**Hand-over after the customer visit: dancing light-up toy robot**

The customer is a toy brand that sells only through its web shop, 200,000 pieces a year. It wants a robot for ages three and up that plays a tune, rocks from side to side, moves its feet, and swings two arms with lamps in the hands. Its present toy comes back broken from the parcel, or with a stripped drive after a child has held it.

**What it must do**
- Lean at least 8° to each side and swing each arm through at least 25°, at 1 to 1.5 sways a second on fresh cells.
- Throw coloured patches of light on walls and ceiling in a dim room.
- Dance on a table or smooth floor without falling over, and stay within 100 mm of its starting place.
- Run three hours on three alkaline AA cells (4.5 V), the set this customer packs with all its toys.

**Limits**
- At most 250 mm high, 210 wide and 100 deep, with the arms in any position, to fit the standard carton.
- At most 400 g with cells.

**What it must survive**
- A child holding a foot or hand while it runs, or turning an arm by hand. It must dance again afterwards without repair.
- A sideways push of 40 N on a foot.
- Drops from 850 mm on to a hard floor.
- EN 71-1 and EN 62115 apply. Fingers must not be hurt between moving parts.
- The cells may be reached only with a household screwdriver, and nothing small may come loose meanwhile.

**Looks**
- Glossy white, black and blue. The colours must not chip or rub off.

**Price**
- The shop price is about 25 US dollars, so the factory cost may be 6 dollars at most, packed, without cells.

Processes and suppliers are open.

# The design

**What the brief comes down to**

Three motions must keep time with each other on little power. Every limb will be held or forced by a child. The price leaves room for one simple drive. Heights below count from the floor.

**Making it dance on flat feet**

1. **One motor for everything.** Separate motors for legs and arms would each need a driver and gears, and some way to stay in step. At 6 dollars I use one brushed FA-130 can motor. All gearbox shafts run fore and aft, the direction about which the trunk must rock.

2. **Side steps with flat soles.** With rigid legs, a lean of 8° would lift one edge of a 47 mm wide foot by 47 × sin 8° = 6.5 mm and leave the toy on its edges. Legs that stride forward would carry it off the table. Instead, each leg hangs on an eccentric with 2.8 mm throw. The two cranks lie 16.6 mm either side of the middle, 111.5 mm up, with their throws half a turn apart.
   - Lean: asin(2.8 / 16.6) = 9.7° each way.
   - The same throw moves the feet from 61.4 to 72.6 mm between centres, a quarter turn later.

3. **Legs that stay parallel.** Extra parallel links would add pieces and pins. Each strut has a cross arm instead, with a 5 mm stud that runs in a groove of the other strut. The legs can slide apart but not tilt against each other.

4. **Arms from the same cranks.** A second eccentric on each crank, with 3.2 mm throw, lifts a yoke whose fork moves an 11.5 mm lever on the arm. That gives asin(3.2 / 11.5) = 16.2° each way. The elbow is bent 23° forward, so the hands swing from about 7° to 39° forward of straight down.

5. **Staying on the table.** The lighter foot slides, so one turn can shift the toy by 11.2 mm. The voice chip reverses the motor by time, after about three crank turns: 3 × 11.2 = 34 mm, then back.

**Enough torque, but not too much**

6. **Spur gears, 76:1.** Stages of 10:40, 10:40 and 12:45 give 60:1 at the clutch, and 30:38 gives 76:1 at the cranks: 5,400 / 76 = 71 rpm, or 1.2 sways a second at the motor's rated load. The motor's 0.7 mN m becomes 0.7 × 60 × 0.64 = 27 mN m at the clutch. I estimate that the dance takes 10 on average and 20 at its peak. A worm drive at about 40% efficiency would give only 17.

7. **Ten teeth on the motor pinion.** At module 0.5 this leaves 1.05 mm between tooth root and the 2 mm shaft. Eight teeth with the same profile shift would leave 0.55 mm.

8. **A clutch for held limbs.** Six 45° ramps under a coil spring slip at an estimated 35 to 43 mN m, above the dance's peak of 20 and below the motor's stall, which at full power is 66 on new cells and 49 at 3.6 V; nearly flat cells are dealt with in the check below. The clutch sits before the cranks split, so the legs keep their timing after a slip.

9. **A clip for turned arms.** The lever is a sprung acetal clip with two teeth in notches of the arm. It lets go at an estimated 120 mN m; the swing takes 14. Stops at 20° keep the arm so near its swing that the next stroke seats the teeth again.

10. **Acetal against nylon.** Every gear mesh pairs the two, so no teeth run on their own material. The crankshafts are 3 mm steel with one flat, which clocks gear and eccentrics.

**A body that survives the parcel and the child**

11. **Two long shells.** Head, neck, chest and pelvis are one front and one rear shell in ABS with 1.8 mm walls, closed by five screws. A separate head would add a joint at the neck, where a drop bends hardest. Posts sit 0.8 mm deep in sockets, so the screws need not locate the halves.

12. **Colour in the plastic.** Paint chips. Visor, ear pods, flank panels and lenses are separate mouldings in their own colour, staked, screwed or trapped.

13. **Struts inside the feet.** Each ABS strut is 8 mm deep. With 40 N on the sole, the bend 70 mm up carries 40 × 70 = 2,800 N mm. Its cored section has a modulus of about 99 mm³, so the stress is 28 N/mm², against about 40 at yield.

**Cells, light and wires**

14. **Cells in the back.** In the feet they would lower the weight, but their leads would flex with every step. Three cells side by side need a bay 45 mm wide, and the waist is 62. The door has two tabs and one screw whose plain neck keeps it in the door.

15. **Faceted hands.** A smooth dome would spread an even glow. Each clear polycarbonate dome has six rows of sixteen flats over three self-flashing lamps, and each flat throws its own patch.

16. **Leads on the arm's axis.** The hand wires pass through a 6 mm bore in the shoulder journal, so the swing only twists them. Two ribs clamp them in the cuff. Cells, motor, speaker and hands each have their own kind of plug, so leads are not easily swapped.

**Making**

- Shells, limbs, trim and gearbox case: injection-moulded ABS, generally with 1° draft, parted at the seams. The moulds' share per toy, at 200,000 a year, is still to be worked out.
- Domes and lenses: injection-moulded polycarbonate, from polished cavities for the domes.
- Gears, eccentrics, links and levers: injection-moulded acetal and nylon, with gate marks kept off running faces.
- Crankshafts: sawn from drawn bar, flat ground, tumbled.
- Battery contacts: stamped steel, nickel plated. Springs: coiled. Circuit boards: etched FR4.
- Bought: motor, 27 mm speaker, slide switch, lamps, plugs, pins and 29 screws.

**Assembly**

1. Close each arm round its lamp board, dome, elbow and wires; clip on the lever.
2. Close each foot round strut, toe cap and sole.
3. Fit pins, motor, gears and clutch to the gearbox plate, with two setting pins holding the cranks half a turn apart. Grease, and close the cover.
4. Press in the crankshafts; add arm eccentrics, links, left leg, right leg and leg eccentrics.
5. Fit lenses, panels and visor to the front shell.
6. Fit contacts, speaker, board, arms and gearbox to the rear shell; plug in the leads, add the ear pods and close the front.
7. Insert the cells and fit the door.

For service, five screws from behind free the front shell, and all leads unplug.

**Check against the brief**

The model that follows still lacks the leg sleeves, the crown lamp, the new arm timing and the softer clutch spring named below; all four hold up its release.

- A tune: a 27 mm speaker behind slots in the head plays it; its loudness is to be tested, also against EN 71-1.
- Lean of 8°: met, 9.7°.
- Arm swing of 25°: met, 32°.
- 1 to 1.5 sways a second: met by calculation, 1.3 on fresh cells. It is 1.2 at the motor's rated load, but the dance averages only 10 / (60 × 0.64) = 0.26 mN m at the motor; with 2 at stall, full power would give 5,400 × (2 − 0.26) / (2 − 0.7) = 7,200 rpm, or 1.6 sways. So the voice chip senses the cells' voltage and pulses the motor down to 3.8 V on average: 5,400 × (2 × 3.8 / 4.5 − 0.26) / (2 − 0.7) = 5,900 rpm, or 1.3 sways. Once the cells give less than that, the motor gets full power, for tired cells need it to slip the clutch; a test must show that they still do with the softer spring named below.
- Light patches: to be tested on the walls; missed on the ceiling, since the domes swing no higher than 39° forward of straight down. A self-flashing lamp under a faceted lens in the crown must light it; its room in the head and its cost have to be worked out.
- Staying upright and within 100 mm: both to be tested over a whole tune; the shift is 34 mm by calculation.
- Three hours: 0.45 A × 3 h = 1.35 Ah, or 1.41 with 20 mA for the crown lamp, which alkaline AA cells give at such a current only when nearly flat; a test must show that it still dances in the third hour.
- Size: met. 220 mm high, about 190 wide, and about 90 deep with an arm turned fully forward.
- Mass of 400 g: met, 357 g with cells of 19 g, and about 370 g with alkaline cells of 23 g, which leaves 30 g for the crown lamp and the leg sleeves.
- Held or turned limbs: to be tested; both slip torques are estimates. With nearly flat cells, at 3 V, the motor would stall at about 49 × 3 / 3.6 = 41 mN m, before a clutch that slips at 43; a softer clutch spring has to be worked out.
- 40 N on a foot: the strut's bend holds by calculation; the whole path is to be tested.
- Drops and both standards: to be tested.
- Fingers: missed at the slots in the pelvis where the legs swing, and between the right hand and its shin. Each leg needs a soft sleeve from shin to pelvis that keeps fingers out of its slot at every lean; its shape and its drag on the motor have to be worked out.
   - The gap between the feet closes from 25 to 14 mm, or to 12.7 when the cross arms' studs, 19 mm apart and 121 mm above the rims, use up their play of 0.2 mm (0.2 / 19 × 121 = 1.3 mm). With each foot 4 mm further in, it would close to 6 mm. The clutch limits the squeeze to 43 × 38/30 / 5.6 = 10 N at mid-stroke, but it rises near the closest point.
   - The shins end 56 mm up. At full lean to the right, the right hand hangs only 9° forward, with the middle of its dome 24 mm outside the shin's top edge, 4 mm ahead of it and 14 mm above: √(24² + 4² + 14²) − 20.5 = 8 mm, which can trap a finger. Shins of 67 mm would leave about 5; lower ones alone won't do, for the strut's bend comes within about 10 mm too. The arm eccentrics' lead of 105° must become about −10°, so that each hand is some 36° forward when its own side dips. That leaves about 16 mm by calculation; the peak torque of the dance must then be estimated again.
   - Feet, hands and slots all need an early test.
- Cells behind a screw that stays in the door: met.
- Colours: met, none is painted. Their gloss isn't shown yet: the cavities of shells, limbs and trim must be polished too, and the first mouldings judged.
- 6 dollars: not costed; pieces, moulds, assembly and packing must be priced before release. One motor, moulded gears, tapping screws, and elbows and eccentrics shared by both sides serve it.

Two more points stay open. A grippy floor raises the torque to an estimated 26 mN m, too close to the motor's rating of 27: the soles' friction must be measured on tables and floors, and a slicker sole chosen if need be. The shell is thin behind the ear pods' grooves, at about 1 mm, and must be thickened there if the drops crack it.

A trade-off I accept: the chest and belly lenses stay dark.

design.py (build123d, millimetres) builds the pieces and their assembly, and ends with product, the parts list, where each made piece names the folder of its shop programs. Its other words: bodies: what moves as one, the first standing still; joins: how the copies of a body hold; joints: a tree, each at 0 in the pose drawn; holds_by: the pair that keeps a setting, or hand, or load; stops: copies that meet at the end of a range; loops: pins that close a linkage; couples: gears, screws, belts and cables; cables: drawn only; order: each copy with the way it comes from, and how far; show: about six seconds of the product at work; set: formed after fitting; yearly: how many are made in a year; spec: the ratings, loads, sizes and flows of such a product; turn: leaves its place by turning; drives: what moves each axis; tools: tool points with their payload. Part 1 of 3:

FILE: design.py
"""Dancing light-up toy robot: one motor rocks it, spreads its feet and swings its two lamp arms."""

import math
from bisect import bisect
from collections import namedtuple
from functools import cache
from itertools import accumulate

from build123d import *


# Sizes are those of the upright robot: x to its left, y to its back, z over its soles.
LEFT, RIGHT, FRONT, BACK = 1, -1, -1, 1
SIDES = (LEFT, RIGHT)
WALL = 1.8
DRAFT = 1  # degrees, on bosses, ribs and pockets
LEAN = 1.5  # degrees, of the skins beside their seams
SEAM = 0.05  # each half stands back so far, and its bosses close first
GAP = 0.1  # round inserts

# Fastenings
Screw = namedtuple("Screw", "d length head pilot boss")
BIG = Screw(2.6, 8, 4.9, 2.1, 5.5)
SMALL = Screw(2.3, 8, 4.4, 1.85, 4.9)
FLANGE_SCREW_D, FLANGE_SCREW_L = 8, 5
PILOT_DEPTH = 10.5
WELL_FLOOR, WELL_WALL, SPIGOT = 1.5, 1.3, 0.8  # a screw's well, and the socket that locates the other half's post
PEG_D, PEG_HOLE, PEG_BOSS = 2, 2.15, 4.6
STAKE_D, STAKE_H = 3.4, 0.7

# Trunk and head. Rows: height, half width, depth in front, depth behind, fullness in front and behind
TRUNK = ((50.3, 3, 2.6, 2.4, 2, 2), (51.3, 9, 8, 7, 2, 2.1), (54.3, 16.8, 15, 13.5, 2.05, 2.2),
         (60, 24.2, 21.5, 19.5, 2.1, 2.5), (68, 29.2, 25.8, 23.8, 2.15, 2.8), (78, 31.3, 28, 25.5, 2.2, 3),
         (90, 31, 28.6, 25.5, 2.25, 3), (97, 31, 29.5, 25.5, 2.25, 3), (102, 31.8, 30.6, 26, 2.25, 3),
         (106, 35, 31.8, 26.5, 2.2, 3), (112, 40.5, 33.3, 27, 2.15, 2.9), (118, 43.4, 34.3, 27.5, 2.15, 2.8),
         (123, 44, 34.6, 27.8, 2.25, 2.8), (130, 41.5, 34.4, 28, 2.5, 2.9), (140, 37, 32.6, 27.8, 3, 3),
         (148, 33.5, 29, 26.5, 3.2, 3.1), (154, 30, 23.5, 23.5, 3.1, 3.1), (157, 25, 18.5, 19.5, 3, 3), (158.5, 14, 11, 11, 2.8, 2.8))
HEAD = ((160, 11, 9, 10, 2.6, 2.6), (161.5, 19, 15.5, 16.5, 2.6, 2.6), (165.5, 25.8, 21, 21, 2.8, 2.6),
        (172, 30, 24.3, 24.5, 3, 2.6), (182, 31.2, 25.8, 26.8, 3.1, 2.6), (192, 30.2, 25.8, 26.8, 3, 2.5),
        (201, 27.7, 24.2, 24.5, 2.8, 2.4), (209, 23.2, 19.8, 20, 2.4, 2.3), (215, 15.8, 13.5, 13.5, 2.2, 2.2),
        (218, 8.5, 7.3, 7.3, 2.1, 2.1), (219, 2.5, 2.2, 2.2, 2, 2))
NECK = ((150, 17.7, 18.7, 20.3, 3, 3), (167, 17, 17.3, 19, 3, 3))
BELT = ((86.6, 29.6, 26.9, 23.9, 2.25, 3), (87.5, 33.4, 30.4, 27.3, 2.3, 3), (92.8, 33.6, 30.7, 27.5, 2.3, 3), (93.7, 28.6, 26.4, 23.4, 2.25, 3))
BAND = ((79.8, 29.8, 25.4, 24, 2.25, 3), (80.7, 32.9, 27.2, 26.7, 2.3, 3), (88.5, 32.7, 27.4, 26.6, 2.3, 3))
SHELL_SCREWS = ((0, 61, -9), (35, 126, -8), (-35, 126, -8), (9.5, 209.5, -4), (-9.5, 209.5, -4))  # x, z, and y where the bosses meet

# Outlines seen from the front: x, z, corner radius. Those of middle pieces give the left half
PAD = ((19.5, 162, 0), (19.5, 131, 13), (37, 122.8, 10), (50, 122.8, 0), (50, 162, 0))  # raised beside the chest
CREST = ((9, 225, 0), (7.5, 213.5, 1.5))
DIMPLE = ((3, 63, 1), (2.6, 56.5, 1))
LEG_SLOT = ((12.4, 46, 0), (42, 46, 0), (42, 79.6, 0), (12.4, 79.6, 0))  # its ends stop a leg that a hand forces past its swing
PAD_H, RELIEF_H, BROW_W = 0.9, 0.8, 2.2
STRIPES = ((14.5, 204.5), (19.8, 206.5))  # ribs over the crown: x, and the z where each ends
STRIPE_W, STRIPE_H, DIMPLE_H = 1.7, 0.6, 0.6

FLANK = ((7.9, 94, 0), (8, 101, 7), (28, 109, 30), (37, 117.5, 12), (40, 122, 0), (50, 122, 0), (50, 94, 0))
FLANK_SUNK, FLANK_T, FLANK_BED = 0.2, 1.2, 1.4
FLANK_PEGS = ((11.8, 97.5, -23), (19, 101.3, -19.9))  # x, z, and y under the stake's head

CHEST_Y, CHEST_Z = -35.8, 122.5
CHEST_D, CHEST_RING, CHEST_CROWN = 23, 31.4, 1
CHEST_FLOOR, CHEST_PEG_R = -32.3, 7.5
BELLY = ((13.5, 82.8, 1.6), (15.8, 79.8, 1.6), (7.9, 66.4, 1.6))
BELLY_H = 0.7
BELLY_FLOOR, BELLY_PEG = -22.5, (7, 74)
LENS_T, POCKET_WALL = 1.3, 1.4

VISOR = ((0, 201.6, 55), (20.5, 197.8, 12), (27.2, 181, 16), (21.5, 167.6, 10))
VISOR_H = 0.3
VISOR_FLOOR, VISOR_SCREWS = -17.9, (179, 194)
EYE = ((5.8, 184, 1.8), (13.5, 194, 5), (19.5, 191.5, 4), (23.2, 182.8, 1.8), (14, 181, 12))
EYE_BALL, EYE_R = (11.3, -8.5, 186.8), 18.3  # each eye bulges as part of this ball
SMILE_Z, SMILE_RISE, SMILE_HALF, SMILE_W = 171.5, 2.6, 8, 1.7
EYE_PLATE = ((11.5, 197.8, 4), (20.5, 192.5, 4), (24, 181.5, 3), (11, 169.8, 3))
EYE_PLATE_T = 1.2
EYE_WINDOW = ((5.5, 183, 2), (12, 193.5, 3), (19, 191, 3), (21, 182, 2), (11, 173, 2), (5.5, 176, 1.5))

EAR_AT, EAR_TILT = (24.3, 185.9), 5  # the back of the flange, deep enough for its groove to leave a sound wall behind the ear
EAR_R, EAR_H = 15.2, 11.5
EAR_FLANGE, EAR_FLANGE_T, EAR_STOP_D = 16.3, 1.2, 3

# Battery bay for three IEC LR6 (AA) cells, 14.5 x 50.5 at most
CELL_D, CELL_L, CELL_PITCH = 14.3, 50.3, 15
BAY_HALF, BAY_Z0, BAY_Z1 = 22.6, 78, 134
BAY_FLOOR, BAY_WALL, LEDGE_Y = 6.4, 1.5, 17  # the door lies on the ledge
DOOR = ((23.6, 135.6, 2), (23.6, 76.5, 4), (15, 68.5, 4))
DOOR_SCREW_Z, DOOR_PILOT, DOOR_RIBS = 74.2, 13.3, (94, 120)
DOOR_TAB_X, DOOR_TAB_W, DOOR_TAB_L, DOOR_TAB_T = 15, 6, 1.5, 1.4
CAPTIVE_L, CAPTIVE_NECK = 14, (1.9, 7)  # the door's screw; its neck idles in the door until the thread has left the boss
CONTACT_T, CONTACT_W, CONTACT_H = 0.5, 11, 9.7
CONTACT_Y = BAY_FLOOR + 0.8
CONTACT_LIP = 0.8  # the ribs stand so far over a plate: a cell's nub, 1 mm at least, reaches it
CONTACTS = ((CELL_PITCH, False, False), (-CELL_PITCH, True, False), (CELL_PITCH / 2, True, True), (-CELL_PITCH / 2, False, True))  # x, at the top, a bridge
TAB_W, TAB_BEND = 2.4, 0.3  # each contact's tab passes the bay's floor and is bent over behind it
TAB_X, TAB_L = {True: 4, False: -1.5}, {True: 1.6, False: 7.5}  # of a bridge, and of a terminal, whose tab is its solder tag too
TAG_EYE, TAG_END = 0.8, 1.2
LEAD_X, LEAD_GROOVE = CELL_PITCH / 2, (0.85, 1.1)  # the plus lead is pressed into a groove in the floor, out of the legs' way
CELL_SPRING = dict(wire=0.5, outer=5.4, active_coils=3, free_length=7.8, fitted_length=4.95)

# Speaker and board in the head; places on the board count from its middle
SPEAKER_Y, SPEAKER_Z = 15.5, 192
SPEAKER_D, SPEAKER_RIM, SPEAKER_TAGS, CLAMP_X = 27, 2.5, (2.5, 10.5), 16.4
CLAMP_DROP = 0.2  # the posts end under the rim, so that the screws' flanges press on it
SOUND_SLOTS = ((-8, 11), (-4, 18), (0, 20), (4, 18), (8, 11))  # height over the speaker's middle, length
SOUND_SLOT_W = 1.7
BOARD_W, BOARD_H, BOARD_T = 34, 31, 1.2
BOARD_Y, BOARD_Z = 10.2, 180.5
BOARD_HOLES, BOARD_HOLE_D = ((-13.5, -5.5), (13.5, -5.5)), 2.7
FACE_LEDS, LED_PITCH, LED_HOLE = ((-12.5, 7), (12.5, 7)), 2.54, 0.9
# Each kind of lead has a connector of its own, so that none goes into another's socket
Connector = namedtuple("Connector", "ways pitch width depth height mated offset pin hole")
JST_PH = Connector(2, 2, 5.9, 4.5, 6, 8, 0.55, 0.5, 0.7)
JST_ZH = Connector(2, 1.5, 4.5, 3.5, 4.5, 5.6, 0.45, 0.5, 0.7)
PICOBLADE_2 = Connector(2, 1.25, 4.25, 3.2, 4.2, 5.2, 0, 0.35, 0.5)
PICOBLADE_3 = PICOBLADE_2._replace(ways=3, width=5.5)
SOCKET_ROW, SOCKET_FLOOR = 13, 0.7
SOCKETS = {"cells": (-4.2, -SOCKET_ROW, JST_PH), "motor": (4.2, -SOCKET_ROW, JST_ZH), "speaker": (0, SOCKET_ROW, PICOBLADE_3),
           "left hand": (11.5, -SOCKET_ROW, PICOBLADE_2), "right hand": (-11.5, -SOCKET_ROW, PICOBLADE_2)}
SWITCH_AT, SWITCH_FLOOR = (0, -7.2), 20  # its steel case stays 1.5 from the sockets' pads
SWITCH_BODY, KNOB = (12.8, 6.8, 6.5), (3.8, 13.3)  # slide switch SS12D10
SWITCH_TRAVEL, SWITCH_PITCH, SWITCH_HOLE = 2.2, 4.7, 1.3
WIRE_D, WIRE_BEND = 0.9, 4.6  # 28 AWG
WIRE_GRIP = 0.65  # between the two ribs that clamp the lead in a cuff

# Gear train: 10:40, 10:40 and 12:45 give 60:1 at the clutch, and 30:38 gives 76:1 at each crank
MODULE, PRESSURE_ANGLE = 0.5, 20
BACKLASH, SHIFT, CENTRE_PLAY = 0.06, 0.35, 0.05
PINION_TEETH, WHEEL_TEETH, LAST_PINION_TEETH, OUTPUT_TEETH, HUB_TEETH, CRANK_TEETH = 10, 40, 12, 45, 30, 38
CRANK_Z = 111.5
CRANK_SLOPE = 90 - 29 * 180 / (HUB_TEETH + CRANK_TEETH)  # of the cranks over the clutch; at this angle they mesh exactly half a turn apart
CRANK_REACH = MODULE * (HUB_TEETH + CRANK_TEETH) / 2 + CENTRE_PLAY
CRANK_X = CRANK_REACH * math.cos(math.radians(CRANK_SLOPE))
CLUTCH_Z = CRANK_Z - CRANK_REACH * math.sin(math.radians(CRANK_SLOPE))
SECOND_Z = CLUTCH_Z + MODULE * (OUTPUT_TEETH + LAST_PINION_TEETH) / 2 + CENTRE_PLAY
FIRST_Z = SECOND_Z + MODULE * (WHEEL_TEETH + PINION_TEETH) / 2 + CENTRE_PLAY
MOTOR_Z = FIRST_Z + MODULE * (WHEEL_TEETH + PINION_TEETH) / 2 + CENTRE_PLAY

# Timing: one flat on each crankshaft clocks its gear and both eccentrics, and two setting pins clock the gears to the plate
LEG_THROW, ARM_THROW = 2.8, 3.2
LEG_LEAD, ARM_LEAD = 36, 105  # degrees from the flat to each throw
CRANK_PHASE = -90  # of the left flat while the setting pins are in; the right one looks the other way
TIMING_R, TIMING_D = 6.5, 2

# The gearbox's layers in y, from the back to the front
STRUT_Y, LINK_Y, FORK_Y = (3, -5), (-8, -5.4), -14
PLATE_Y, CASE_Y, COVER_Y = -8.2, -9.8, -19
BACK_ROW, FIRST_ROW, MIDDLE_ROW, FRONT_ROW = (-10.2, -13.1), (-10.3, -12.6), (-13.5, -15.7), (-16.6, -18.5)
COVER_T, PINION_W, FLOAT = 1.5, 4, 0.15
GATE_POCKET, THRUST_D = (4.6, 0.5), 6.2  # in the cover, for the gate marks of the first and the second gear, whose ends bear round it

# The gearbox's pieces. Teeth, journals, eccentrics, yokes, grooves and the shoulders are greased as they go in
RUNNING, PIN_PLAY, PIN_SEAT = 0.2, 0.15, 0.05  # on the diameter: plastic in plastic, a gear on its pin, a pin in the case
TIGHT, SNUG = 0.05, 0.02  # light presses, which only take out play: flats carry the torque, and each pressed piece lies between two stops
PIN_D, PIN_L, PIN_Y = 2, 14, -7  # ISO 2338
CLUTCH_PIN_D, CLUTCH_PIN_L, CLUTCH_PIN_Y = 2.5, 20, -6.2  # ISO 2338
CRANK_D, CRANK_FLAT, CRANK_L, CRANK_Y = 3, 2.5, 19, 5  # the crankshafts, each between the web of its gear and the bay's floor
HUB_D, HUB_BOSS, HUB_Y = 5.6, 9, (5.2, -15.6)  # each crank runs in the plate and, at these ends, in the rear shell and the cover
LEG_ECCENTRIC_D, ARM_ECCENTRIC_D, ECCENTRIC_FLANGE, ECCENTRIC_LEAD = 10.8, 11.6, (12.8, 1), 0.4
ECCENTRIC_CORES = ((2.2, 0, 3.4), (-0.6, 3.1, 2), (-0.6, -3.1, 2))  # x, z and diameter
GATE_FLAT, GATE_DIMPLE = 0.5, (2, 3, 0.6)  # the eccentrics' gate marks lie on a flat of the flange and in a dimple (x, diameter, depth)
CLUTCH_TUBE, CLUTCH_NECK, CLUTCH_RING = 5.1, 4.7, 11
CLUTCH_CAP, CLUTCH_FLARE = (8.2, 2.6), (0.55, 0.5)
# With 5.2 N on the crests the clutch slips at 35 to 43 mN m. The dance takes 10, and 20 at most; at full power the motor stalls at 66 on new cells and 49 at 3.6 V
RAMPS, RAMP_H = 6, 0.7
CLUTCH_SPRING = dict(wire=0.5, outer=6.8, active_coils=3, free_length=10, fitted_length=4.6)
CLUTCH_END = MIDDLE_ROW[1] - CLUTCH_SPRING["fitted_length"] - CLUTCH_CAP[1]
CASE = ((11.3, 151.2, 3), (11.3, 131, 2), (16.8, 128.4, 2), (16.8, 123.2, 2), (12.3, 117, 3), (12.3, 95.3, 9))  # the gears' room
CRANK_ROOM, CRANK_ROOM_Y = 10.4, -13.5  # its low wings over the crank gears, behind the waist
STUD_D, STUD_REACH, LINK_RIM = 3.6, 13, 1.8  # a stud over and one under each crank guide its arm link
LINK_NECK, FORK_X, FORK_T = (12.1, 16), (13.2, 20.6), 2
CASE_SCREWS = [(s * x, z) for x, z in ((13.6, 125.4), (7.2, 147.3)) for s in SIDES]
MOUNTS, LUG_D = ((32, 116.5), (-32, 116.5), (0, 89.5)), 7.8
MOTOR_D, MOTOR_FLATS, MOTOR_L = 20.1, 15.1, 25  # the FA-130 can motor
MOTOR_BOSS, MOTOR_BELL = (6.15, 1.7), (9.9, 2.3)  # its bosses in front and behind: diameter, length
SHAFT_D, SHAFT_FLAT, SHAFT_L, SHAFT_OUT, SHROUD_L = 2, 1.5, 38, 9.4, 10.5
MOTOR_TAB = (4, 21.7, 2.4)  # x, depth behind the motor's face, height

# Arms. Heights count from the shoulder axis
SHOULDER_Z, HAND_X, ELBOW_BEND = 143, 71, 23
# Armour rows: x and z of the lowest point, x and z of the highest, half depth, fullness
CUP = ((42.3, -9.5, 34.9, 7.5, 6, 2.1), (45.2, -15, 33.9, 13, 10.5, 2.2), (46.5, -18.5, 41, 19.3, 15.8, 2.3),
       (48.3, -20, 52, 24.5, 17.6, 2.4), (52, -20, 63.5, 26.3, 17.8, 2.4))
CUP_RIM = ((20, -30, 0), (50.5, -30, 0), (50, 8, 40), (65.5, 32, 0), (20, 32, 0))
SHIELD = ((47.4, -17.6, 47, 19.5, 15, 2.4), (49.8, -18.4, 57, 23.6, 16, 2.4), (53, -18.5, 66, 25, 16, 2.4),
          (57.3, -17, 72.3, 24.3, 13.6, 2.4), (59.8, -14, 74.6, 20.5, 9.8, 2.4))
ARMOUR_ROOM = ((43.9, -8.7, 36.6, 8.1, 5.5, 2.1), (46.3, -13.3, 36.3, 11.9, 9, 2.2), (47.8, -16.2, 42.3, 17.7, 13.3, 2.3),
               (49.8, -16.7, 53, 21.2, 14.2, 2.4), (53, -16.7, 65.6, 23.2, 14.2, 2.4), (56.5, -15.3, 71, 22.6, 12, 2.4),
               (58.3, -13.2, 72.9, 20.6, 9, 2.4))
ARMOUR_SCREW = (59, 14.5, -1)
JOURNAL_D, JOURNAL_BORE, JOURNAL_PLAY = 12, 6, 0.3
JOURNAL_COLLAR, JOURNAL_FLANGE = 14.6, 15
FLANGE_X, CRADLE_X, CRADLE_T = 20.9, 23.6, 1.5
CRADLE_ROOM, CRADLE_WEB = 8, 2.2  # a web over and one under the journal tie the cradle to the shell's side
STOP_ANGLE, STOP_R, STOP_X = 20, 13.5, (25, 27.9)  # turned by hand, a wing on each armour half comes to lie on those webs
DRUM_D, DRUM_X = 12, 16.6  # the journal's inner end, which carries the lever between flange and fork
NOTCH_H, NOTCH_RAMP = 0.8, (0.2, 1.3)  # flanks at 45 degrees, which end in lead-in ramps: their height and reach
LEVER_R, LEVER_D, LEVER_T = 11.5, 4.6, 2.2
CLIP_W, CLIP_T, CLIP_TAPER, CLIP_WRAP, CLIP_GRIP = 4, 1.15, 0.25, 165, 0.2  # it lets go at 120 mN m; the swing takes 14
ELBOW_R, ELBOW_D = 22, 15
ELBOW_EXIT = 50  # degrees along the elbow, where it leaves the armour
ELBOW_NECK, ELBOW_GROOVE, ELBOW_FLANGE, ELBOW_BORE = 10, 2, (14, 1.4), 6.5

# Cuff, from its top face: radius, depth, corner radius
CUFF_TOP = -ELBOW_R - 0.15
CUFF = ((10.4, 0, 0.8), (10.6, -2, 0), (10, -2.4, 0), (11.2, -3, 0), (15.8, -24, 2), (12.8, -29.4, 0), (23.7, -34.3, 1), (23.7, -38.6, 0.6))
CUFF_PANEL = ((5, -5.5, 1.5), (7.5, -22.5, 1.5))  # raised on both sides
CUFF_SHIELD = ((3.4, -5.5, 1), (3.6, -9.5, 1), (5.8, -13, 2), (6.4, -22.5, 1))  # raised in front
CUFF_RELIEF, CUFF_BADGE_Z, CUFF_BADGE_D = 0.5, -14, 6.4
CUFF_SCREW_Y, CUFF_SCREW_Z, CUFF_GRIP_Z, CUFF_GROOVE_Z = -1, -17, -8, -37.3
DOME_R, DOME_DROP = 20.5, 2.6
FACETS, FACET_ROWS = 16, (4, 21, 38, 54, 69, 82)  # in each row, and the rows' latitudes
DOME_T, DOME_FLANGE_T, FLANGE_R, FLANGE_FLAT = 1.4, 1.2, 21.9, 21.2
LAMP_BOARD_T, HAND_LED_R, PAD_PITCH = 1, 8.5, 3.6

# Feet, built with the toe toward -x and the inner side toward +y. Rows: height, half width, toe end, heel end, fullness
FOOT_X = 33.5  # the rims never come within 12 of each other, even with all play used up, so they trap no finger
RIM = ((1.4, 20.7, -49.7, 19.5, 2.7), (2.1, 23.6, -52.5, 22.3, 2.7), (6.4, 23.4, -52.5, 22.3, 2.7), (7.5, 17.5, -45.5, 16, 2.6))
TOE = ((4, 22.5, -50.9, -6, 2.25), (12, 22, -49.8, -7, 2.25), (19, 19.3, -46.3, -9, 2.2), (23, 15.8, -42, -12, 2.2),
       (26, 10.5, -36.5, -16, 2.1), (27.6, 3.5, -30, -22.5, 2))
GUARD = ((4, 22.7, -51.1, -6, 2.25), (12, 22.5, -50.4, -7, 2.25), (19, 20.3, -47.4, -9, 2.2), (23, 17.2, -43.5, -12, 2.2),
         (26, 12, -38, -16, 2.1))  # the toe's raised sides, between which its cap lies sunk
GUARD_EDGE = ((-56, 2, 0), (-56, 22.3, 0), (-25, 22.3, 2), (-17, 16, 4), (-14, 2, 0))  # seen from the side
HEEL = ((3.6, 22.2, -36, 20.8, 3), (14, 21.6, -35.3, 19.9, 3), (17, 21, -34.5, 19.2, 3), (19.8, 17, -31, 15.5, 3))
HEEL_BLOCK = (5.2, 4)  # rim and heel are drawn out so far to the back, with this fullness
ANKLE = ((13, 18.4, -24, 15.5, 2.3), (25, 18.8, -23, 15.5, 2.3), (32, 16.7, -20.5, 14, 2.3), (37, 13.5, -17.5, 11.8, 2.3),
         (40.5, 10.6, -14.6, 9.3, 2.3))
COLLAR = ((39, 10, -13, 8.6, 2.3), (39.7, 12.3, -15.2, 10.8, 2.3), (42, 11.8, -14.6, 10.2, 2.3), (42.7, 8, -11.8, 6.2, 2.3))
INSTEP = ((24, 6.5, -24.4, -14, 2.6), (32, 6, -21.8, -11, 2.6), (38, 5.3, -18, -8, 2.6), (44, 4.6, -14.6, -6, 2.6),
          (52, 3.8, -13, -6, 2.4), (66, 3, -12, -6, 2.2))
SHIN = ((35, 9.3, -13.3, 7.5, 2.3), (70, 7, -11, 6, 2.3))
SHIN_CUT_Z, SHIN_CUT_SLOPE, SHIN_WALL = 53, 20, 1.5  # the right hand still comes within 8 of its shin at full lean, until the arms are timed anew
DISC_AT = (-5.5, 26)
DISC = ((9.8, 12), (9.8, 16), (5.6, 22.3), (4.2, 22.3), (3.7, 21.6), (0, 21.6))  # on each side of the ankle: radius, y
TOE_CAP = ((0, 16.1, 30), (15.8, 9.9, 0), (8.7, -0.6, 0), (6.2, -4.4, 8), (6, -11.8, 0), (0, -12, 0))
TOE_CAP_AT, TOE_CAP_H = (-36, 13), 0.3
TOE_CAP_FLANGE, TOE_CAP_T, TOE_CAP_BACK, TOE_CAP_HALF = 1.3, 1.2, 4.5, 17.3
FOOT_SCREWS = ((-40, 10.5, -2), (12, 11, -2))
SOLE_INSET, SOLE_FLANGE, SOLE_T = 2.7, 1.1, 1.6
SOLE_Z, SOLE_RIBS = (3.2, 4.3), (-30, -15, 0)
STRUT_W, STRUT_END, STRUT_MID = 9, 21, sum(STRUT_Y) / 2
STRUT_OUTER = ((FOOT_X + STRUT_W / 2, STRUT_END, 0), (FOOT_X + STRUT_W / 2, 56, 8), (20.8, 76.6, 8), (22.6, CRANK_Z, 0))
STRUT_INNER = ((10, CRANK_Z, 0), (10, 73.9, 8), (FOOT_X - STRUT_W / 2, 53, 8), (FOOT_X - STRUT_W / 2, STRUT_END, 0))
STRUT_EYE, STRUT_SPINE, STRUT_CORE = 7.8, 3, 2  # the eye's radius; the wall and the width of the pockets in the inner side
STRUT_POCKETS = ((22.8, 33), (34.2, 43.4), (48.2, 60), (61.2, 72), (73.2, 86), (87.2, 103.6))
STRUT_RIBS = (24, 37)  # in the foot
SHIN_SCREW = (STRUT_MID, 45.8, STRUT_W / 2)
# The struts' cross arms lie one behind the other, and each has a stud in the other's groove: the legs slide apart but stay parallel
CROSS_Z, CROSS_H, CROSS_GUSSET = CRANK_Z + 13.9, 11.6, -5
GUIDE_X, GUIDE_D, GUIDE_DEPTH = 12.3, 5, 2.7
GUIDE_TRAVEL = 4 * LEG_THROW + 0.6


def tan(degrees):
    return math.tan(math.radians(degrees))


def polar(radius, degrees):
    return radius * math.cos(math.radians(degrees)), radius * math.sin(math.radians(degrees))


# ---------------------------------------------------------------- skins

def along(points, run, s):
    k = min(max(bisect(run, s) - 1, 0), len(points) - 2)
    t = (s - run[k]) / (run[k + 1] - run[k])
    return tuple(a + (b - a) * t for a, b in zip(points[k], points[k + 1]))


def oval(half, front, back, n_front, n_back, block=None):
    """A closed section, widest on y = 0. Fullness 2 is an ellipse, 3 is squarish; both halves lean in from the seam.

    block draws out its end toward +x: by how much, and with what fullness.
    """
    edges = []
    for depth, power in ((back, n_back), (-front, n_front)):
        slant = min(tan(LEAN) * abs(depth), 0.6 * half)
        fine = []
        for k in range(201):
            (c, s), (more, n) = polar(1, 180 * k / 200), block if block and k < 100 else (0, power)
            rise = s ** (2 / n) if 0 < k < 200 else 0
            fine.append(((half + more - slant * rise) * math.copysign(abs(c) ** (2 / n), c), depth * rise))
        run = [0, *accumulate(math.dist(a, b) for a, b in zip(fine, fine[1:]))]
        points = [Vector(*along(fine, run, run[-1] * k / 12)) for k in range(13)]
        ways = [Vector(-slant, way * depth).normalized() * (run[-1] / 12) for way in (1, -1)]
        edges.append(Edge.make_spline(points, ways, parameters=list(range(13)), scale=False))
    return Wire(edges)


def steps_of(rows):
    return [math.hypot(b[0] - a[0], max(abs(v - u) for u, v in zip(a[1:4], b[1:4]))) for a, b in zip(rows, rows[1:])]


def faired(rows, count=400):
    """Rows at even steps, on curves that pass through the given ones and never overshoot them."""
    steps = steps_of(rows)
    rates = [[(v - u) / h for u, v in zip(a, b)] for a, b, h in zip(rows, rows[1:], steps)]
    slopes = [rates[0], *([2 * p * q / (p + q) if p * q > 0 else 0 for p, q in zip(a, b)] for a, b in zip(rates, rates[1:])), rates[-1]]
    run, out = [0, *accumulate(steps)], []
    for s in (run[-1] * i / count for i in range(count + 1)):
        k = min(bisect(run, s) - 1, len(steps) - 1)
        t, h = (s - run[k]) / steps[k], steps[k]
        out.append(tuple((1 + 2 * t) * (1 - t) ** 2 * a + t * (1 - t) ** 2 * h * p + t * t * (3 - 2 * t) * b + t * t * (t - 1) * h * q
                         for a, b, p, q in zip(rows[k], rows[k + 1], slopes[k], slopes[k + 1])))
    return out


def offset_rows(rows, wall, count, shut_below=True):
    """Even rows of the surface that lies wall inside the given one (outside, if wall is negative)."""
    fine = faired(rows)
    heights, pick, inner = [r[0] for r in fine], min if wall > 0 else max, []
    low, high = heights[0] + wall * shut_below, heights[-1] - wall
    for row in fine:
        z = low + (high - low) * (row[0] - heights[0]) / (heights[-1] - heights[0])
        near = fine[bisect(heights, z - abs(wall) - 1e-6):bisect(heights, z + abs(wall) + 1e-6)]
        ball = [math.copysign(math.sqrt(max(wall ** 2 - (r[0] - z) ** 2, 0)), wall) for r in near]
        inner.append((z, *(pick(r[i] - b for r, b in zip(near, ball)) for i in (1, 2, 3)),
                      *along(fine, heights, min(max(z, heights[0]), heights[-1]))[4:]))
    run = [0, *accumulate(steps_of(inner))]
    return [along(inner, run, run[-1] * k / (count - 1)) for k in range(count)]


@cache
def trunk(wall=0):
    return Solid.make_loft([Pos(Z=r[0]) * oval(*r[1:]) for r in offset_rows(TRUNK, wall, 40)])


@cache
def head(wall=0):
    return Solid.make_loft([Pos(Z=r[0]) * oval(*r[1:]) for r in offset_rows(HEAD, wall, 22)])


def hoop(rows, wall=0):
    """Straight from row to row: neck, belt and band."""
    return Solid.make_loft([Pos(Z=z) * oval(half - wall, front - wall, back - wall, *full) for z, half, front, back, *full in rows], ruled=True)


def foot_section(z, half, toe, heel, full, wall=0, tilt=0, block=None):
    return Pos((toe + heel) / 2, 0, z) * Rot(X=tilt) * oval((heel - toe) / 2 - wall, half - wall, half - wall, full, full, block)


def tilts(count, side):
    """The sections of a loft fan out a little, so that its flat ends have draft in the half on that side."""
    return [side * DRAFT * (1 - 2 * k / (count - 1)) for k in range(count)]


@cache
def foot_skin(rows, wall=0, side=0, block=None):
    rows = offset_rows([(z, half, -toe, heel, full) for z, half, toe, heel, full in rows], wall, 12, shut_below=False)
    return Solid.make_loft([foot_section(z, half, -toe, heel, full, 0, tilt, block) for (z, half, toe, heel, full), tilt in zip(rows, tilts(12, side))])


def foot_hoop(rows, wall, side, block=None):
    return Solid.make_loft([foot_section(*row, wall, tilt, block) for row, tilt in zip(rows, tilts(len(rows), side))], ruled=True)


def sole_hoop(*levels):
    """The outline of the foot's rim, set in at each level: height, inset."""
    return Solid.make_loft([foot_section(z, *RIM[1][1:], inset, block=HEEL_BLOCK) for z, inset in levels], ruled=True)


@cache
def armour_skin(rows, side, grow=0):
    """A loft through sections that tilt about y."""
    sections, rows = [], faired(rows, 13)
    for k, ((x0, z0, x1, z1, half, full), tilt) in enumerate(zip(rows, tilts(len(rows), side))):
        up = Vector(x1 - x0, 0, z1 - z0)
        out = Vector(0, 1, 0).cross(up).normalized()
        middle = Vector((x0 + x1) / 2, 0, (z0 + z1) / 2) + out * grow * (2 * k / (len(rows) - 1) - 1)
        sections.append(Plane(middle, up, -out).location * Rot(X=-1.5 * tilt) * oval(up.length / 2 + grow, half + grow, half + grow, full, full))
    return Solid.make_loft(sections)


# ---------------------------------------------------------------- plain features, all along y

def whole(half):
    return (*half, *((-x, z, r) for x, z, r in half[::-1] if x))


def sided(points, side):
    return tuple((side * x, z, r) for x, z, r in points)


def oblong(x0, x1, z0, z1, radius=0):
    return ((x0, z0, radius), (x1, z0, radius), (x1, z1, radius), (x0, z1, radius))


def outline(points, grow=0):
    """A polygon with round corners (x, y, radius), grown outward."""
    corners = [Vector(*p[:2]) for p in points]
    hand = math.copysign(1, sum(a.cross(b).Z for a, b in zip(corners, corners[1:] + corners[:1])))
    edges, ends = [], []
    for k, corner in enumerate(corners):
        u, v = (corners[k - 1] - corner).normalized(), (corners[(k + 1) % len(corners)] - corner).normalized()
        half, inward, convex = math.acos(u.dot(v)) / 2, (u + v).normalized(), math.copysign(1, v.cross(u).Z * hand)
        radius = max(points[k][2] + convex * grow, 0.2) if len(points[k]) > 2 and points[k][2] else 0
        corner -= inward * (convex * grow / math.sin(half))
        ends.append((corner + u * (radius / math.tan(half)), corner + v * (radius / math.tan(half))))
        if radius:
            edges.append(Edge.make_three_point_arc(ends[-1][0], corner + inward * (radius / math.sin(half) - radius), ends[-1][1]))
    return Wire(edges + [Edge.make_line(a[1], b[0]) for a, b in zip(ends, ends[1:] + ends[:1])])


def at_y(y):
    """The sketch plane, seen from the front, at that y; it extrudes toward the front."""
    return Plane.XZ.offset(-y)


def prism(points, y0, y1, draft=DRAFT, grow=0):
    """An outline from y0 to y1, narrowing by the draft (widening, if it is negative)."""
    return Solid.make_loft([at_y(y0) * outline(points, grow), at_y(y1) * outline(points, grow - abs(y1 - y0) * tan(draft))], ruled=True)


def spun(profile, origin=(0, 0, 0), way=(0, 1, 0)):
    """A profile (radius, height, corner radius) revolved about the line from origin along way; its seam lies askew to the parting."""
    solid = Solid.revolve(Plane.XZ * Face(outline(profile)), 360, Axis.Z)
    return solid.moved(Plane(origin, z_dir=way).location * Rot(Z=37))


def rod(x, z, y0, y1, d, draft=0):
    """Round, d across at y0, widening by the draft toward y1."""
    length = abs(y1 - y0)
    return spun(((0, 0), (d / 2, 0), (d / 2 + length * tan(draft), length), (0, length)), (x, y0, z), (0, y1 - y0, 0))


def hole(x, z, y0, y1, d, lead=0.3, draft=0):
    """A hole from y0 to y1, with a lead-in at y0."""
    length = abs(y1 - y0)
    return spun(((0, -0.01), (d / 2 + lead + 0.01, -0.01), (d / 2, lead), (d / 2 - length * tan(draft), length), (0, length)), (x, y0, z),
                (0, y1 - y0, 0))


def beyond(side, y=None):
    """All that lies past the seam of the half on that side."""
    return prism(oblong(-150, 150, -150, 300), side * SEAM if y is None else y, -side * 150, 0)


def post(x, z, y, way, screw, length=36):
    return rod(x, z, y, y + way * length, screw.boss, DRAFT)


def pilot(x, z, y, way, screw, depth):
    return hole(x, z, y, y + way * depth, screw.pilot, draft=0.7)


def well_tube(x, z, y, way, screw):
    return rod(x, z, y - way * SPIGOT, y + way * 45, screw.head + 0.3 + 2 * WELL_WALL, DRAFT)


def well(x, z, y, way, screw, socket=True):
    """The way of a screw through the half that its head bears on, with a socket for the other half's post."""
    bore, clear, seat = screw.head / 2 + 0.15, screw.d / 2 + 0.15, screw.boss / 2 + GAP
    mouth = ((0, -SPIGOT - 0.1), (seat + 0.3, -SPIGOT - 0.1), (seat, 0), (clear, 0)) if socket else ((0, -0.1), (clear, -0.1))
    return spun((*mouth, (clear, WELL_FLOOR), (bore, WELL_FLOOR), (bore + 45 * tan(DRAFT), 45), (0, 45)), (x, y, z), (0, way, 0))


def peg(x, z, y0, y1, staked):
    """A peg from y0 back to y1, with its stake's head or the length of stock that makes it."""
    length, r = y1 - y0, PEG_D / 2
    end = ((r, length), (STAKE_D / 2, length), (STAKE_D / 2, length + STAKE_H)) if staked else ((r, length + STAKE_H * (STAKE_D / PEG_D) ** 2),)
    return spun(((0, 0), (r, 0), *end, (0, end[-1][1])), (x, y0, z))


def smile(grow):
    """The outline of the mouth, an arc with round ends."""
    with BuildSketch(mode=Mode.PRIVATE) as mouth:
        SlotArc(Edge.make_three_point_arc((-SMILE_HALF, SMILE_Z + SMILE_RISE), (0, SMILE_Z), (SMILE_HALF, SMILE_Z + SMILE_RISE)), SMILE_W + 2 * grow)
    return mouth.face().outer_wire()


# ---------------------------------------------------------------- trunk and head

BAY = oblong(-BAY_HALF, BAY_HALF, BAY_Z0, BAY_Z1, 1)
CHEST_PEGS = [(x, CHEST_Z + z) for x, z in (polar(CHEST_PEG_R, a) for a in (30, 150, 270))]
SWITCH_Z = BOARD_Z + SWITCH_AT[1]
SWITCH_DISH = oblong(-8, 8, SWITCH_Z - 3.6, SWITCH_Z + 3.6, 3)
FLANK_FLOOR = FLANK_SUNK + FLANK_T + GAP


def ear_plane(side):
    out, up = polar(1, EAR_TILT)
    return Plane((side * EAR_AT[0], 0, EAR_AT[1]), (0, 1, 0), (side * out, 0, up))


@cache
def figure(side):
    """Trunk and head as one solid, with the relief of the front or the back."""
    with BuildPart() as solid:
        add([trunk(), hoop(NECK), head()])
        add([trunk(-PAD_H) & prism(sided(PAD, s), -side, side * 40) for s in SIDES])
        add(head(-RELIEF_H) & prism(whole(CREST), -side, side * 30))
        add([head(-STRIPE_H) & prism(oblong(s * x - STRIPE_W / 2, s * x + STRIPE_W / 2, z, 226, 0.8), -side, side * 30, DRAFT / 2)
             for x, z in STRIPES for s in SIDES])
        if side == FRONT:
            add(head(-RELIEF_H) & prism(whole(VISOR), -10, -30, grow=BROW_W))
            ring = CHEST_RING / 2
            add(spun(((0, -8), (ring + 0.9, -8), (ring, -3.3), (ring - 1.7, 0, 1.5), (0, 0)), (0, CHEST_Y, CHEST_Z), (0, -1, 0)))
            add(prism(whole(DIMPLE), -8, -30, -DRAFT) - trunk(DIMPLE_H), mode=Mode.SUBTRACT)
            under_belt = [(x, z - 2 * (z == FLANK[0][1]), r) for x, z, r in FLANK]
            add(Compound([prism(sided(under_belt, s), 1, -40, -DRAFT, GAP) for s in SIDES]) - trunk(FLANK_FLOOR), mode=Mode.SUBTRACT)
        add(hoop(BAND))
        add(hoop(BELT))
    return solid.part


def seam_openings(side):
    """Leg slots, shoulder bearings and ear seats; half of each lies in either shell."""
    journal, collar, ear, flange = (JOURNAL_D + JOURNAL_PLAY) / 2, (JOURNAL_COLLAR + JOURNAL_PLAY) / 2, EAR_R + GAP, EAR_FLANGE + GAP
    step = CRADLE_X + CRADLE_T / 2 + 0.25
    return [shape for s in SIDES for shape in (
        prism(sided(LEG_SLOT, s), -side, STRUT_Y[side == FRONT] + side * 0.4, 2),
        spun(((0, FLANGE_X), (journal, FLANGE_X), (journal, step), (collar, step), (collar, 48), (0, 48)), (0, 0, SHOULDER_Z), (s, 0, 0)),
        spun(((0, -0.1), (flange, -0.1), (flange, EAR_FLANGE_T + 0.05), (ear, EAR_FLANGE_T + 0.2), (ear, 9), (0, 9)), ear_plane(s).origin,
             ear_plane(s).z_dir))]


@cache
def shell_room(side):
    """The room inside a shell and all past its seam, less the shoulders' cradles and the props behind the ear pods."""
    with BuildPart() as room:
        add([trunk(WALL), hoop(NECK, WALL), head(WALL)])
        if side == FRONT:
            add(Compound([prism(sided(FLANK, s), 1, -40, -DRAFT, FLANK_BED + 0.4) for s in SIDES]) - trunk(FLANK_FLOOR + FLANK_BED),
                mode=Mode.SUBTRACT)
        add(beyond(side))
        for s in SIDES:
            near, far, low, high = CRADLE_X - CRADLE_T / 2, CRADLE_X + CRADLE_T / 2, SHOULDER_Z - CRADLE_ROOM, SHOULDER_Z + CRADLE_ROOM
            cradle = ((near, low - CRADLE_WEB, 1.5), (42, low - CRADLE_WEB, 0), (42, low, 0), (far, low, 0), (far, high, 0), (42, high, 0),
                      (42, high + CRADLE_WEB, 0), (near, high + CRADLE_WEB, 1.5))
            stops = [ear_plane(s).from_local_coords((0, up, -EAR_STOP_D / 2 - GAP)) for up in (-EAR_R + 0.5, EAR_R - 0.5)]
            add([prism(sided(cradle, s), side * 2 * SEAM, side * 36, -DRAFT),
                 *(rod(p.X, p.Z, side * 0.5, side * 30, EAR_STOP_D, DRAFT) for p in stops)], mode=Mode.SUBTRACT)
    return room.part


def front_pockets(grow=0):
    """Flat-bottomed pockets of visor, belly lens and chest lens."""
    return [prism(whole(VISOR), VISOR_FLOOR + grow, -36, -DRAFT, GAP + grow), prism(whole(BELLY), BELLY_FLOOR + grow, -36, -DRAFT, GAP + grow),
            rod(0, CHEST_Z, CHEST_FLOOR + grow, -42, CHEST_D + 2 * (GAP + grow), DRAFT)]


def flank_peg_holes():
    return [rod(s * x, z, y + 0.01, -34, PEG_HOLE) for x, z, y in FLANK_PEGS for s in SIDES]


def make_front_shell():
    with BuildPart() as room:
        add(shell_room(FRONT))
        add(front_pockets(POCKET_WALL), mode=Mode.SUBTRACT)
        add([post(x, z, y, FRONT, BIG) for x, z, y in SHELL_SCREWS], mode=Mode.SUBTRACT)
        add([rod(s * x, z, y, -34, PEG_BOSS, DRAFT) for x, z, y in FLANK_PEGS for s in SIDES], mode=Mode.SUBTRACT)
    with BuildPart() as shell:
        add(figure(FRONT))
        add(room.part, mode=Mode.SUBTRACT)
        add([*front_pockets(), *seam_openings(FRONT), *flank_peg_holes()], mode=Mode.SUBTRACT)
        add([pilot(x, z, y, FRONT, BIG, PILOT_DEPTH) for x, z, y in SHELL_SCREWS], mode=Mode.SUBTRACT)
        with BuildSketch(at_y(VISOR_FLOOR + 2)):  # the face lamps shine through the visor's floor
            add([Face(outline(sided(EYE_WINDOW, s))) for s in SIDES])
            with Locations([(0, z) for z in VISOR_SCREWS]):
                Circle(BIG.d / 2 + 0.15)
            with Locations((0, SMILE_Z + 1)):
                SlotOverall(9, 3.6)
        with BuildSketch(at_y(BELLY_FLOOR + 2)), Locations([(s * BELLY_PEG[0], BELLY_PEG[1]) for s in SIDES]):
            Circle(PEG_HOLE / 2)
        with BuildSketch(at_y(CHEST_FLOOR + 2)), Locations(CHEST_PEGS):
            Circle(PEG_HOLE / 2)
        extrude(amount=3, mode=Mode.SUBTRACT)
    return shell.part


def back_pockets(grow=0):
    """Battery bay, the door's recess and the dish of the switch."""
    return [prism(BAY, BAY_FLOOR - grow, LEDGE_Y + 1, -DRAFT, grow), prism(whole(DOOR), LEDGE_Y - grow, 36, -2, grow),
            prism(SWITCH_DISH, SWITCH_FLOOR - grow, 32, -8, grow)]


def bay_slots():
    """Windows over the bay in which the door's tabs catch, and slots in its floor for the contacts' tabs."""
    half, top = DOOR_TAB_W / 2 + 0.2, DOOR[0][1]
    windows = [prism(oblong(s * DOOR_TAB_X - half, s * DOOR_TAB_X + half, top - 0.1, top + 2.7), LEDGE_Y + DOOR_TAB_T + GAP, BAY_FLOOR - 2, -DRAFT)
               for s in SIDES]
    tabs = [(x - TAB_X[bridge], BAY_Z1 - 0.2) if top else (x + TAB_X[bridge], BAY_Z0 + 0.2) for x, top, bridge in CONTACTS]
    return windows + [prism(oblong(x - TAB_W / 2, x + TAB_W / 2, z - 0.3, z + 0.3), BAY_FLOOR + 0.3, BAY_FLOOR - 2, -DRAFT, 0.2) for x, z in tabs]


def lead_groove():
    (wide, deep), face = LEAD_GROOVE, BAY_FLOOR - BAY_WALL
    return prism(oblong(LEAD_X - wide / 2, LEAD_X + wide / 2, BAY_Z0 - 3, BAY_Z1 + 3), face + deep, face - 0.1, -DRAFT)


def contact_plane(x, top):
    """Where a contact lies on an end wall of the bay: its y points to the back, its z into the bay."""
    way = -1 if top else 1
    z = (BAY_Z1 if top else BAY_Z0) - way * (CONTACT_Y - BAY_FLOOR) * tan(DRAFT)
    return Plane((x, CONTACT_Y, z), (way, 0, 0), (0, tan(DRAFT), way))


def contact_ribs():
    """Grooved ribs on the end walls of the bay, which guide both edges of each contact."""
    ribs, near = [], CONTACT_W / 2 - 1.2
    for top, z, way in ((False, BAY_Z0, 1), (True, BAY_Z1, -1)):
        spans = ((-BAY_HALF - 0.5, -CELL_PITCH - near), (way * near, way * (CELL_PITCH - near)), (CELL_PITCH + near, BAY_HALF + 0.5))
        grooves = [(x, (CONTACT_W + CELL_PITCH * bridge) / 2 + GAP) for x, end, bridge in CONTACTS if end == top]
        ribs.append(Compound([prism(oblong(*span, z - way * 0.4, z + way * (CONTACT_T + CONTACT_LIP)), BAY_FLOOR - 0.2, LEDGE_Y - 4) for span in spans])
                    - [Solid.extrude(contact_plane(x, top).offset(-1) * Face(outline(oblong(-w, w, 0, CONTACT_H))),
                                     contact_plane(x, top).z_dir * (1 + CONTACT_T + GAP)) for x, w in grooves])
    return ribs


def tie(a, b):
    """The outline of a rib between two posts."""
    return ((a[0] - 0.5, a[1], 0), (a[0] + 0.5, a[1], 0), (b[0] + 0.5, b[1], 0), (b[0] - 0.5, b[1], 0))


def make_rear_shell():
    posts = [(x, BOARD_Z + z, BOARD_Y) for x, z in BOARD_HOLES] + [(s * CLAMP_X, SPEAKER_Z, SPEAKER_Y + CLAMP_DROP) for s in SIDES]
    with BuildPart() as room:
        add(shell_room(BACK))
        add(back_pockets(BAY_WALL), mode=Mode.SUBTRACT)
        add([well_tube(x, z, y, BACK, BIG) for x, z, y in SHELL_SCREWS], mode=Mode.SUBTRACT)
        add([post(x, z, PLATE_Y, BACK, BIG) for x, z in MOUNTS] + [post(0, DOOR_SCREW_Z, LEDGE_Y - DOOR_PILOT - 1.2, BACK, BIG)], mode=Mode.SUBTRACT)
        add([prism(tie(mount, screw), PLATE_Y + 2, 30, -DRAFT / 2) for mount, screw in zip(MOUNTS[:2], SHELL_SCREWS[1:])], mode=Mode.SUBTRACT)
        add([rod(s * CRANK_X, CRANK_Z, STRUT_Y[0] + FLOAT, BAY_FLOOR, HUB_BOSS, DRAFT) for s in SIDES], mode=Mode.SUBTRACT)
        bell = PLATE_Y + MOTOR_L + MOTOR_BELL[1] + 0.3  # a tube stands behind the motor, clear of its shaft
        add(rod(0, MOTOR_Z, bell, 30, 6.6, DRAFT) - rod(0, MOTOR_Z, 30, bell - 1, 3.8, DRAFT), mode=Mode.SUBTRACT)
        r = SPEAKER_D / 2 + GAP
        seat = ((r + 0.3, 0.2), (r + 1.4, 0.2), (r + 1.75, 16), (r - 1.4, 16), (r - 1.1, SPEAKER_RIM), (r, SPEAKER_RIM), (r + 0.05, 0.6))
        add([spun(seat, (0, SPEAKER_Y, SPEAKER_Z)), *(post(*p, BACK, SMALL) for p in posts)], mode=Mode.SUBTRACT)
    with BuildPart() as bay:
        add(back_pockets()[:2])
        add(contact_ribs(), mode=Mode.SUBTRACT)
        add([prism(oblong(s * CELL_PITCH / 2 - 0.6, s * CELL_PITCH / 2 + 0.6, BAY_Z0 + 1.2, BAY_Z1 - 1.2), BAY_FLOOR - 0.3, BAY_FLOOR + 4.6)
             for s in SIDES], mode=Mode.SUBTRACT)
        add(prism(oblong(LEAD_X - 1.6, LEAD_X + 1.6, BAY_Z0 - 0.5, BAY_Z1 + 0.5), BAY_FLOOR - 0.3, CONTACT_Y - GAP), mode=Mode.SUBTRACT)
    with BuildPart() as shell:
        add(figure(BACK))
        add(room.part, mode=Mode.SUBTRACT)
        add([bay.part, back_pockets()[2], *seam_openings(BACK), *(well(x, z, y, BACK, BIG) for x, z, y in SHELL_SCREWS)], mode=Mode.SUBTRACT)
        add([*bay_slots(), lead_groove(), *(pilot(x, z, PLATE_Y, BACK, BIG, PILOT_DEPTH) for x, z in MOUNTS)], mode=Mode.SUBTRACT)
        add([hole(s * CRANK_X, CRANK_Z, STRUT_Y[0] + FLOAT, HUB_Y[0] + 0.2, HUB_D + RUNNING + GAP) for s in SIDES], mode=Mode.SUBTRACT)
        add(rod(0, DOOR_SCREW_Z, LEDGE_Y + 0.1, LEDGE_Y - DOOR_PILOT, BIG.pilot), mode=Mode.SUBTRACT)
        add(rod(0, DOOR_SCREW_Z, LEDGE_Y + WELL_FLOOR - CAPTIVE_NECK[1], LEDGE_Y + 0.1, BIG.d + 0.3, DRAFT), mode=Mode.SUBTRACT)
        add([pilot(*p, BACK, SMALL, 10 if p[2] == BOARD_Y else FLANGE_SCREW_L + 1) for p in posts], mode=Mode.SUBTRACT)
        add([prism(oblong(-w / 2, w / 2, SPEAKER_Z + z - SOUND_SLOT_W / 2, SPEAKER_Z + z + SOUND_SLOT_W / 2, 0.8), 19, 30, -DRAFT)
             for z, w in SOUND_SLOTS], mode=Mode.SUBTRACT)
        with BuildSketch(at_y(SWITCH_FLOOR + 0.5)), Locations((0, SWITCH_Z)):
            RectangleRounded(SWITCH_TRAVEL + KNOB[0] + 0.6, KNOB[0] + 0.6, 0.5)
        extrude(amount=2.6, mode=Mode.SUBTRACT)
    return shell.part


def door_outline():
    """The door stands back from the lower end of its recess, so that it can swing about its top edge."""
    return whole([(x, z + 0.7 * (z < BAY_Z0), r) for x, z, r in DOOR])


def door_notch():
    """Clears the middle cell as the door swings."""
    return prism(oblong(-8, 8, BAY_Z1 - 4, BAY_Z1 + 4), LEDGE_Y - 1, BAY_FLOOR + CELL_D + 1.3, 3)


def make_battery_door():
    cell_back = BAY_FLOOR + CELL_D + 0.3
    with BuildPart() as room:
        add(trunk(WALL) & prism(door_outline(), LEDGE_Y - 1, 36, grow=-1.35))
        add(rod(0, DOOR_SCREW_Z, LEDGE_Y - 2, 36, BIG.head + 0.3 + 2 * WELL_WALL, DRAFT), mode=Mode.SUBTRACT)
        add([prism(oblong(-18, 18, z - 0.6, z + 0.6), cell_back, 36, -DRAFT) for z in DOOR_RIBS], mode=Mode.SUBTRACT)  # these keep the cells in
        add([prism(oblong(-25, 25, z - 0.6, z + 0.6), LEDGE_Y - 2, 36, -DRAFT) for z in (BAY_Z0, BAY_Z1)], mode=Mode.SUBTRACT)  # and these the contacts
    with BuildPart() as door:
        add(figure(BACK) & prism(door_outline(), LEDGE_Y, 36, grow=-0.15))
        add([room.part, door_notch(), rod(0, DOOR_SCREW_Z, LEDGE_Y + WELL_FLOOR, 36, BIG.head + 0.3, DRAFT)], mode=Mode.SUBTRACT)
        add(hole(0, DOOR_SCREW_Z, LEDGE_Y + WELL_FLOOR, LEDGE_Y - 1, BIG.pilot, 0.2), mode=Mode.SUBTRACT)  # too tight for the thread to drop out
        with BuildSketch(at_y(LEDGE_Y + DOOR_TAB_T)), Locations([(s * DOOR_TAB_X, DOOR[0][1] + DOOR_TAB_L / 2 - 0.5) for s in SIDES]):
            RectangleRounded(DOOR_TAB_W, DOOR_TAB_L + 1, 0.5)
        extrude(amount=DOOR_TAB_T)
    return door.part


def eye_openings():
    return [*(prism(sided(EYE, s), -20, -30, 0, GAP) for s in SIDES), Solid.extrude(at_y(-20.5) * Face(smile(GAP)), (0, -9, 0))]


def make_visor():
    boss_y = VISOR_FLOOR - EYE_PLATE_T
    with BuildPart() as room:
        add(head(1.2) & prism(whole(VISOR), VISOR_FLOOR + 1, -30, grow=-1.1))
        add([post(0, z, boss_y, FRONT, BIG) for z in VISOR_SCREWS], mode=Mode.SUBTRACT)
    with BuildPart() as visor:
        add(head(-VISOR_H) & prism(whole(VISOR), VISOR_FLOOR, -30))
        add(room.part, mode=Mode.SUBTRACT)
        add([*eye_openings(), *(pilot(0, z, boss_y, FRONT, BIG, 5.9) for z in VISOR_SCREWS)], mode=Mode.SUBTRACT)
    return visor.part

def make_eye_lens():
    """Two hollow bulging eyes and the smile on one plate, which the visor's bosses clamp."""
    ball = lambda s, r: Solid.make_sphere(r, Plane((s * EYE_BALL[0], *EYE_BALL[1:])).rotated((0, 0, 90)))
    with BuildPart() as lens:
        with BuildSketch(at_y(VISOR_FLOOR)):
            add(Face(outline(whole(EYE_PLATE))))
            with Locations([(0, z) for z in VISOR_SCREWS]):
                Circle(BIG.d / 2 + 0.15, mode=Mode.SUBTRACT)
        extrude(amount=EYE_PLATE_T)
        add([ball(s, EYE_R) & prism(sided(EYE, s), VISOR_FLOOR - 0.5, -30) for s in SIDES])
        add([ball(s, EYE_R - LENS_T) & prism(sided(EYE, s), VISOR_FLOOR + 1, -30, grow=-1.1) for s in SIDES], mode=Mode.SUBTRACT)
        add(head(-VISOR_H) & Solid.make_loft([at_y(VISOR_FLOOR - 0.5) * smile(0), at_y(-28) * smile(-10 * tan(DRAFT))], ruled=True))
    return lens.part


def make_ear_pod():
    r, h = EAR_R, EAR_H
    outside = ((r - 1.5, 0), (EAR_FLANGE, 0), (EAR_FLANGE, EAR_FLANGE_T), (r, EAR_FLANGE_T), (r - 0.1, 6.1, 2.5), (11.5, h - 1.7, 6), (8.6, h - 0.7),
               (8.2, h - 1.3), (7.4, h - 1.2),
               (7, h - 0.2, 0.3), (5.4, h, 0.3), (4.9, h - 0.7), (0, h - 0.4))
    inside = ((0, h - 2.1), (8, h - 2.6, 6), (10.8, h - 3.3, 4), (r - 1.6, 5.5, 1.5))
    with BuildPart() as pod:
        with BuildSketch(Plane.XZ):
            add(Face(outline(outside + inside)))
        revolve()
    return pod.part


def make_left_flank(staked=True):
    with BuildPart() as panel:
        add(trunk(FLANK_SUNK) & prism(FLANK, 1, -40))
        add(trunk(FLANK_SUNK + FLANK_T), mode=Mode.SUBTRACT)
        add(beyond(FRONT), mode=Mode.SUBTRACT)
        add([peg(x, z, -40, y, staked) & trunk(FLANK_SUNK + FLANK_T / 2) for x, z, y in FLANK_PEGS])
    return panel.part


def make_right_flank(staked=True):
    return mirror(make_left_flank(staked), Plane.YZ)


def make_chest_lens(staked=True):
    r, h = CHEST_D / 2, CHEST_FLOOR - CHEST_Y
    with BuildPart() as lens:
        with BuildSketch(Plane((0, CHEST_FLOOR, CHEST_Z), (1, 0, 0), (0, 0, -1))):
            with BuildLine():
                Polyline((r - LENS_T - 0.05, h - LENS_T), (r - LENS_T, 0), (r, 0), (r - 0.06, h))
                TangentArc((0, h + CHEST_CROWN), (r - 0.06, h), tangent=(1, 0))
                TangentArc((0, h + CHEST_CROWN - LENS_T), (r - LENS_T - 0.05, h - LENS_T), tangent=(1, 0))
                Line((0, h + CHEST_CROWN), (0, h + CHEST_CROWN - LENS_T))
            make_face()
        revolve(axis=Axis((0, 0, CHEST_Z), (0, 1, 0)))
        add([peg(x, z, CHEST_Y + 0.3, CHEST_FLOOR + POCKET_WALL, staked) for x, z in CHEST_PEGS])
    return lens.part


def make_belly_lens(staked=True):
    pegs = [(s * BELLY_PEG[0], BELLY_PEG[1]) for s in SIDES]
    with BuildPart() as room:
        add(trunk(DIMPLE_H) & prism(whole(BELLY), BELLY_FLOOR + 1, -36, grow=-LENS_T + 0.1))
        add([rod(x, z, BELLY_FLOOR + 2, -36, PEG_D) for x, z in pegs], mode=Mode.SUBTRACT)
    with BuildPart() as lens:
        add(trunk(-BELLY_H) & prism(whole(BELLY), BELLY_FLOOR, -36))
        add(room.part, mode=Mode.SUBTRACT)
        add([peg(x, z, BELLY_FLOOR, BELLY_FLOOR + POCKET_WALL, staked) for x, z in pegs])
    return lens.part


# ---------------------------------------------------------------- arms

def armour_notches(side):
    """The journal's bore, the notches for the lever's teeth, and those for the elbow, which lies turned forward about the shoulder axis."""
    x, z = polar(ELBOW_R, ELBOW_EXIT)
    drop, r = ELBOW_R - z, ELBOW_D / 2 + 0.45
    ahead, down = polar(drop, 90 - ELBOW_BEND)
    way_out = Plane((HAND_X - ELBOW_R + x, 0, -down), (0, 1, 0), (z, 0, -x))
    passage = ((-ahead - r, -r, r - 0.1), (-ahead + r, -r, (r - 0.1) * (side == BACK)), (-ahead + r, r, (r - 0.1) * (side == BACK)),
               (-ahead - r, r, r - 0.1))
    corners = [polar((ELBOW_NECK / 2 + 0.08) * math.sqrt(2), a - ELBOW_BEND) for a in (45, 135, 225, 315)]
    neck = (corners[0], (0, corners[1][1] + 0.05), corners[1], corners[2], (0, corners[3][1] - 0.05), corners[3])
    (ramp, reach), drum = NOTCH_RAMP, DRUM_D / 2
    flank = ((NOTCH_H - ramp, drum - ramp), (reach + 0.1, math.sqrt(drum ** 2 - reach ** 2) + 0.01))
    notch = ((0, drum - NOTCH_H), *flank, (0, drum + 0.6), *((-y, z) for y, z in flank[::-1]))
    detents = [Rot(Z=angle) * Face(outline(notch)) for angle in (0, 180)]
    return [spun(((0, DRUM_X - 1), (JOURNAL_BORE / 2, DRUM_X - 1), (JOURNAL_BORE / 2, 44), (0, 44)), way=(1, 0, 0)),
            *(Solid.extrude(Plane.YZ.offset(FLANGE_X) * detent, (DRUM_X - FLANGE_X - 1, 0, 0)) for detent in detents),
            Solid.extrude(way_out.offset(-4.5) * Face(outline(passage)), way_out.z_dir * 14),
            Solid.extrude(Plane.YZ.offset(HAND_X - ELBOW_R - ELBOW_GROOVE - 0.5) * Face(outline(neck)), (ELBOW_GROOVE + 1, 0, 0))]
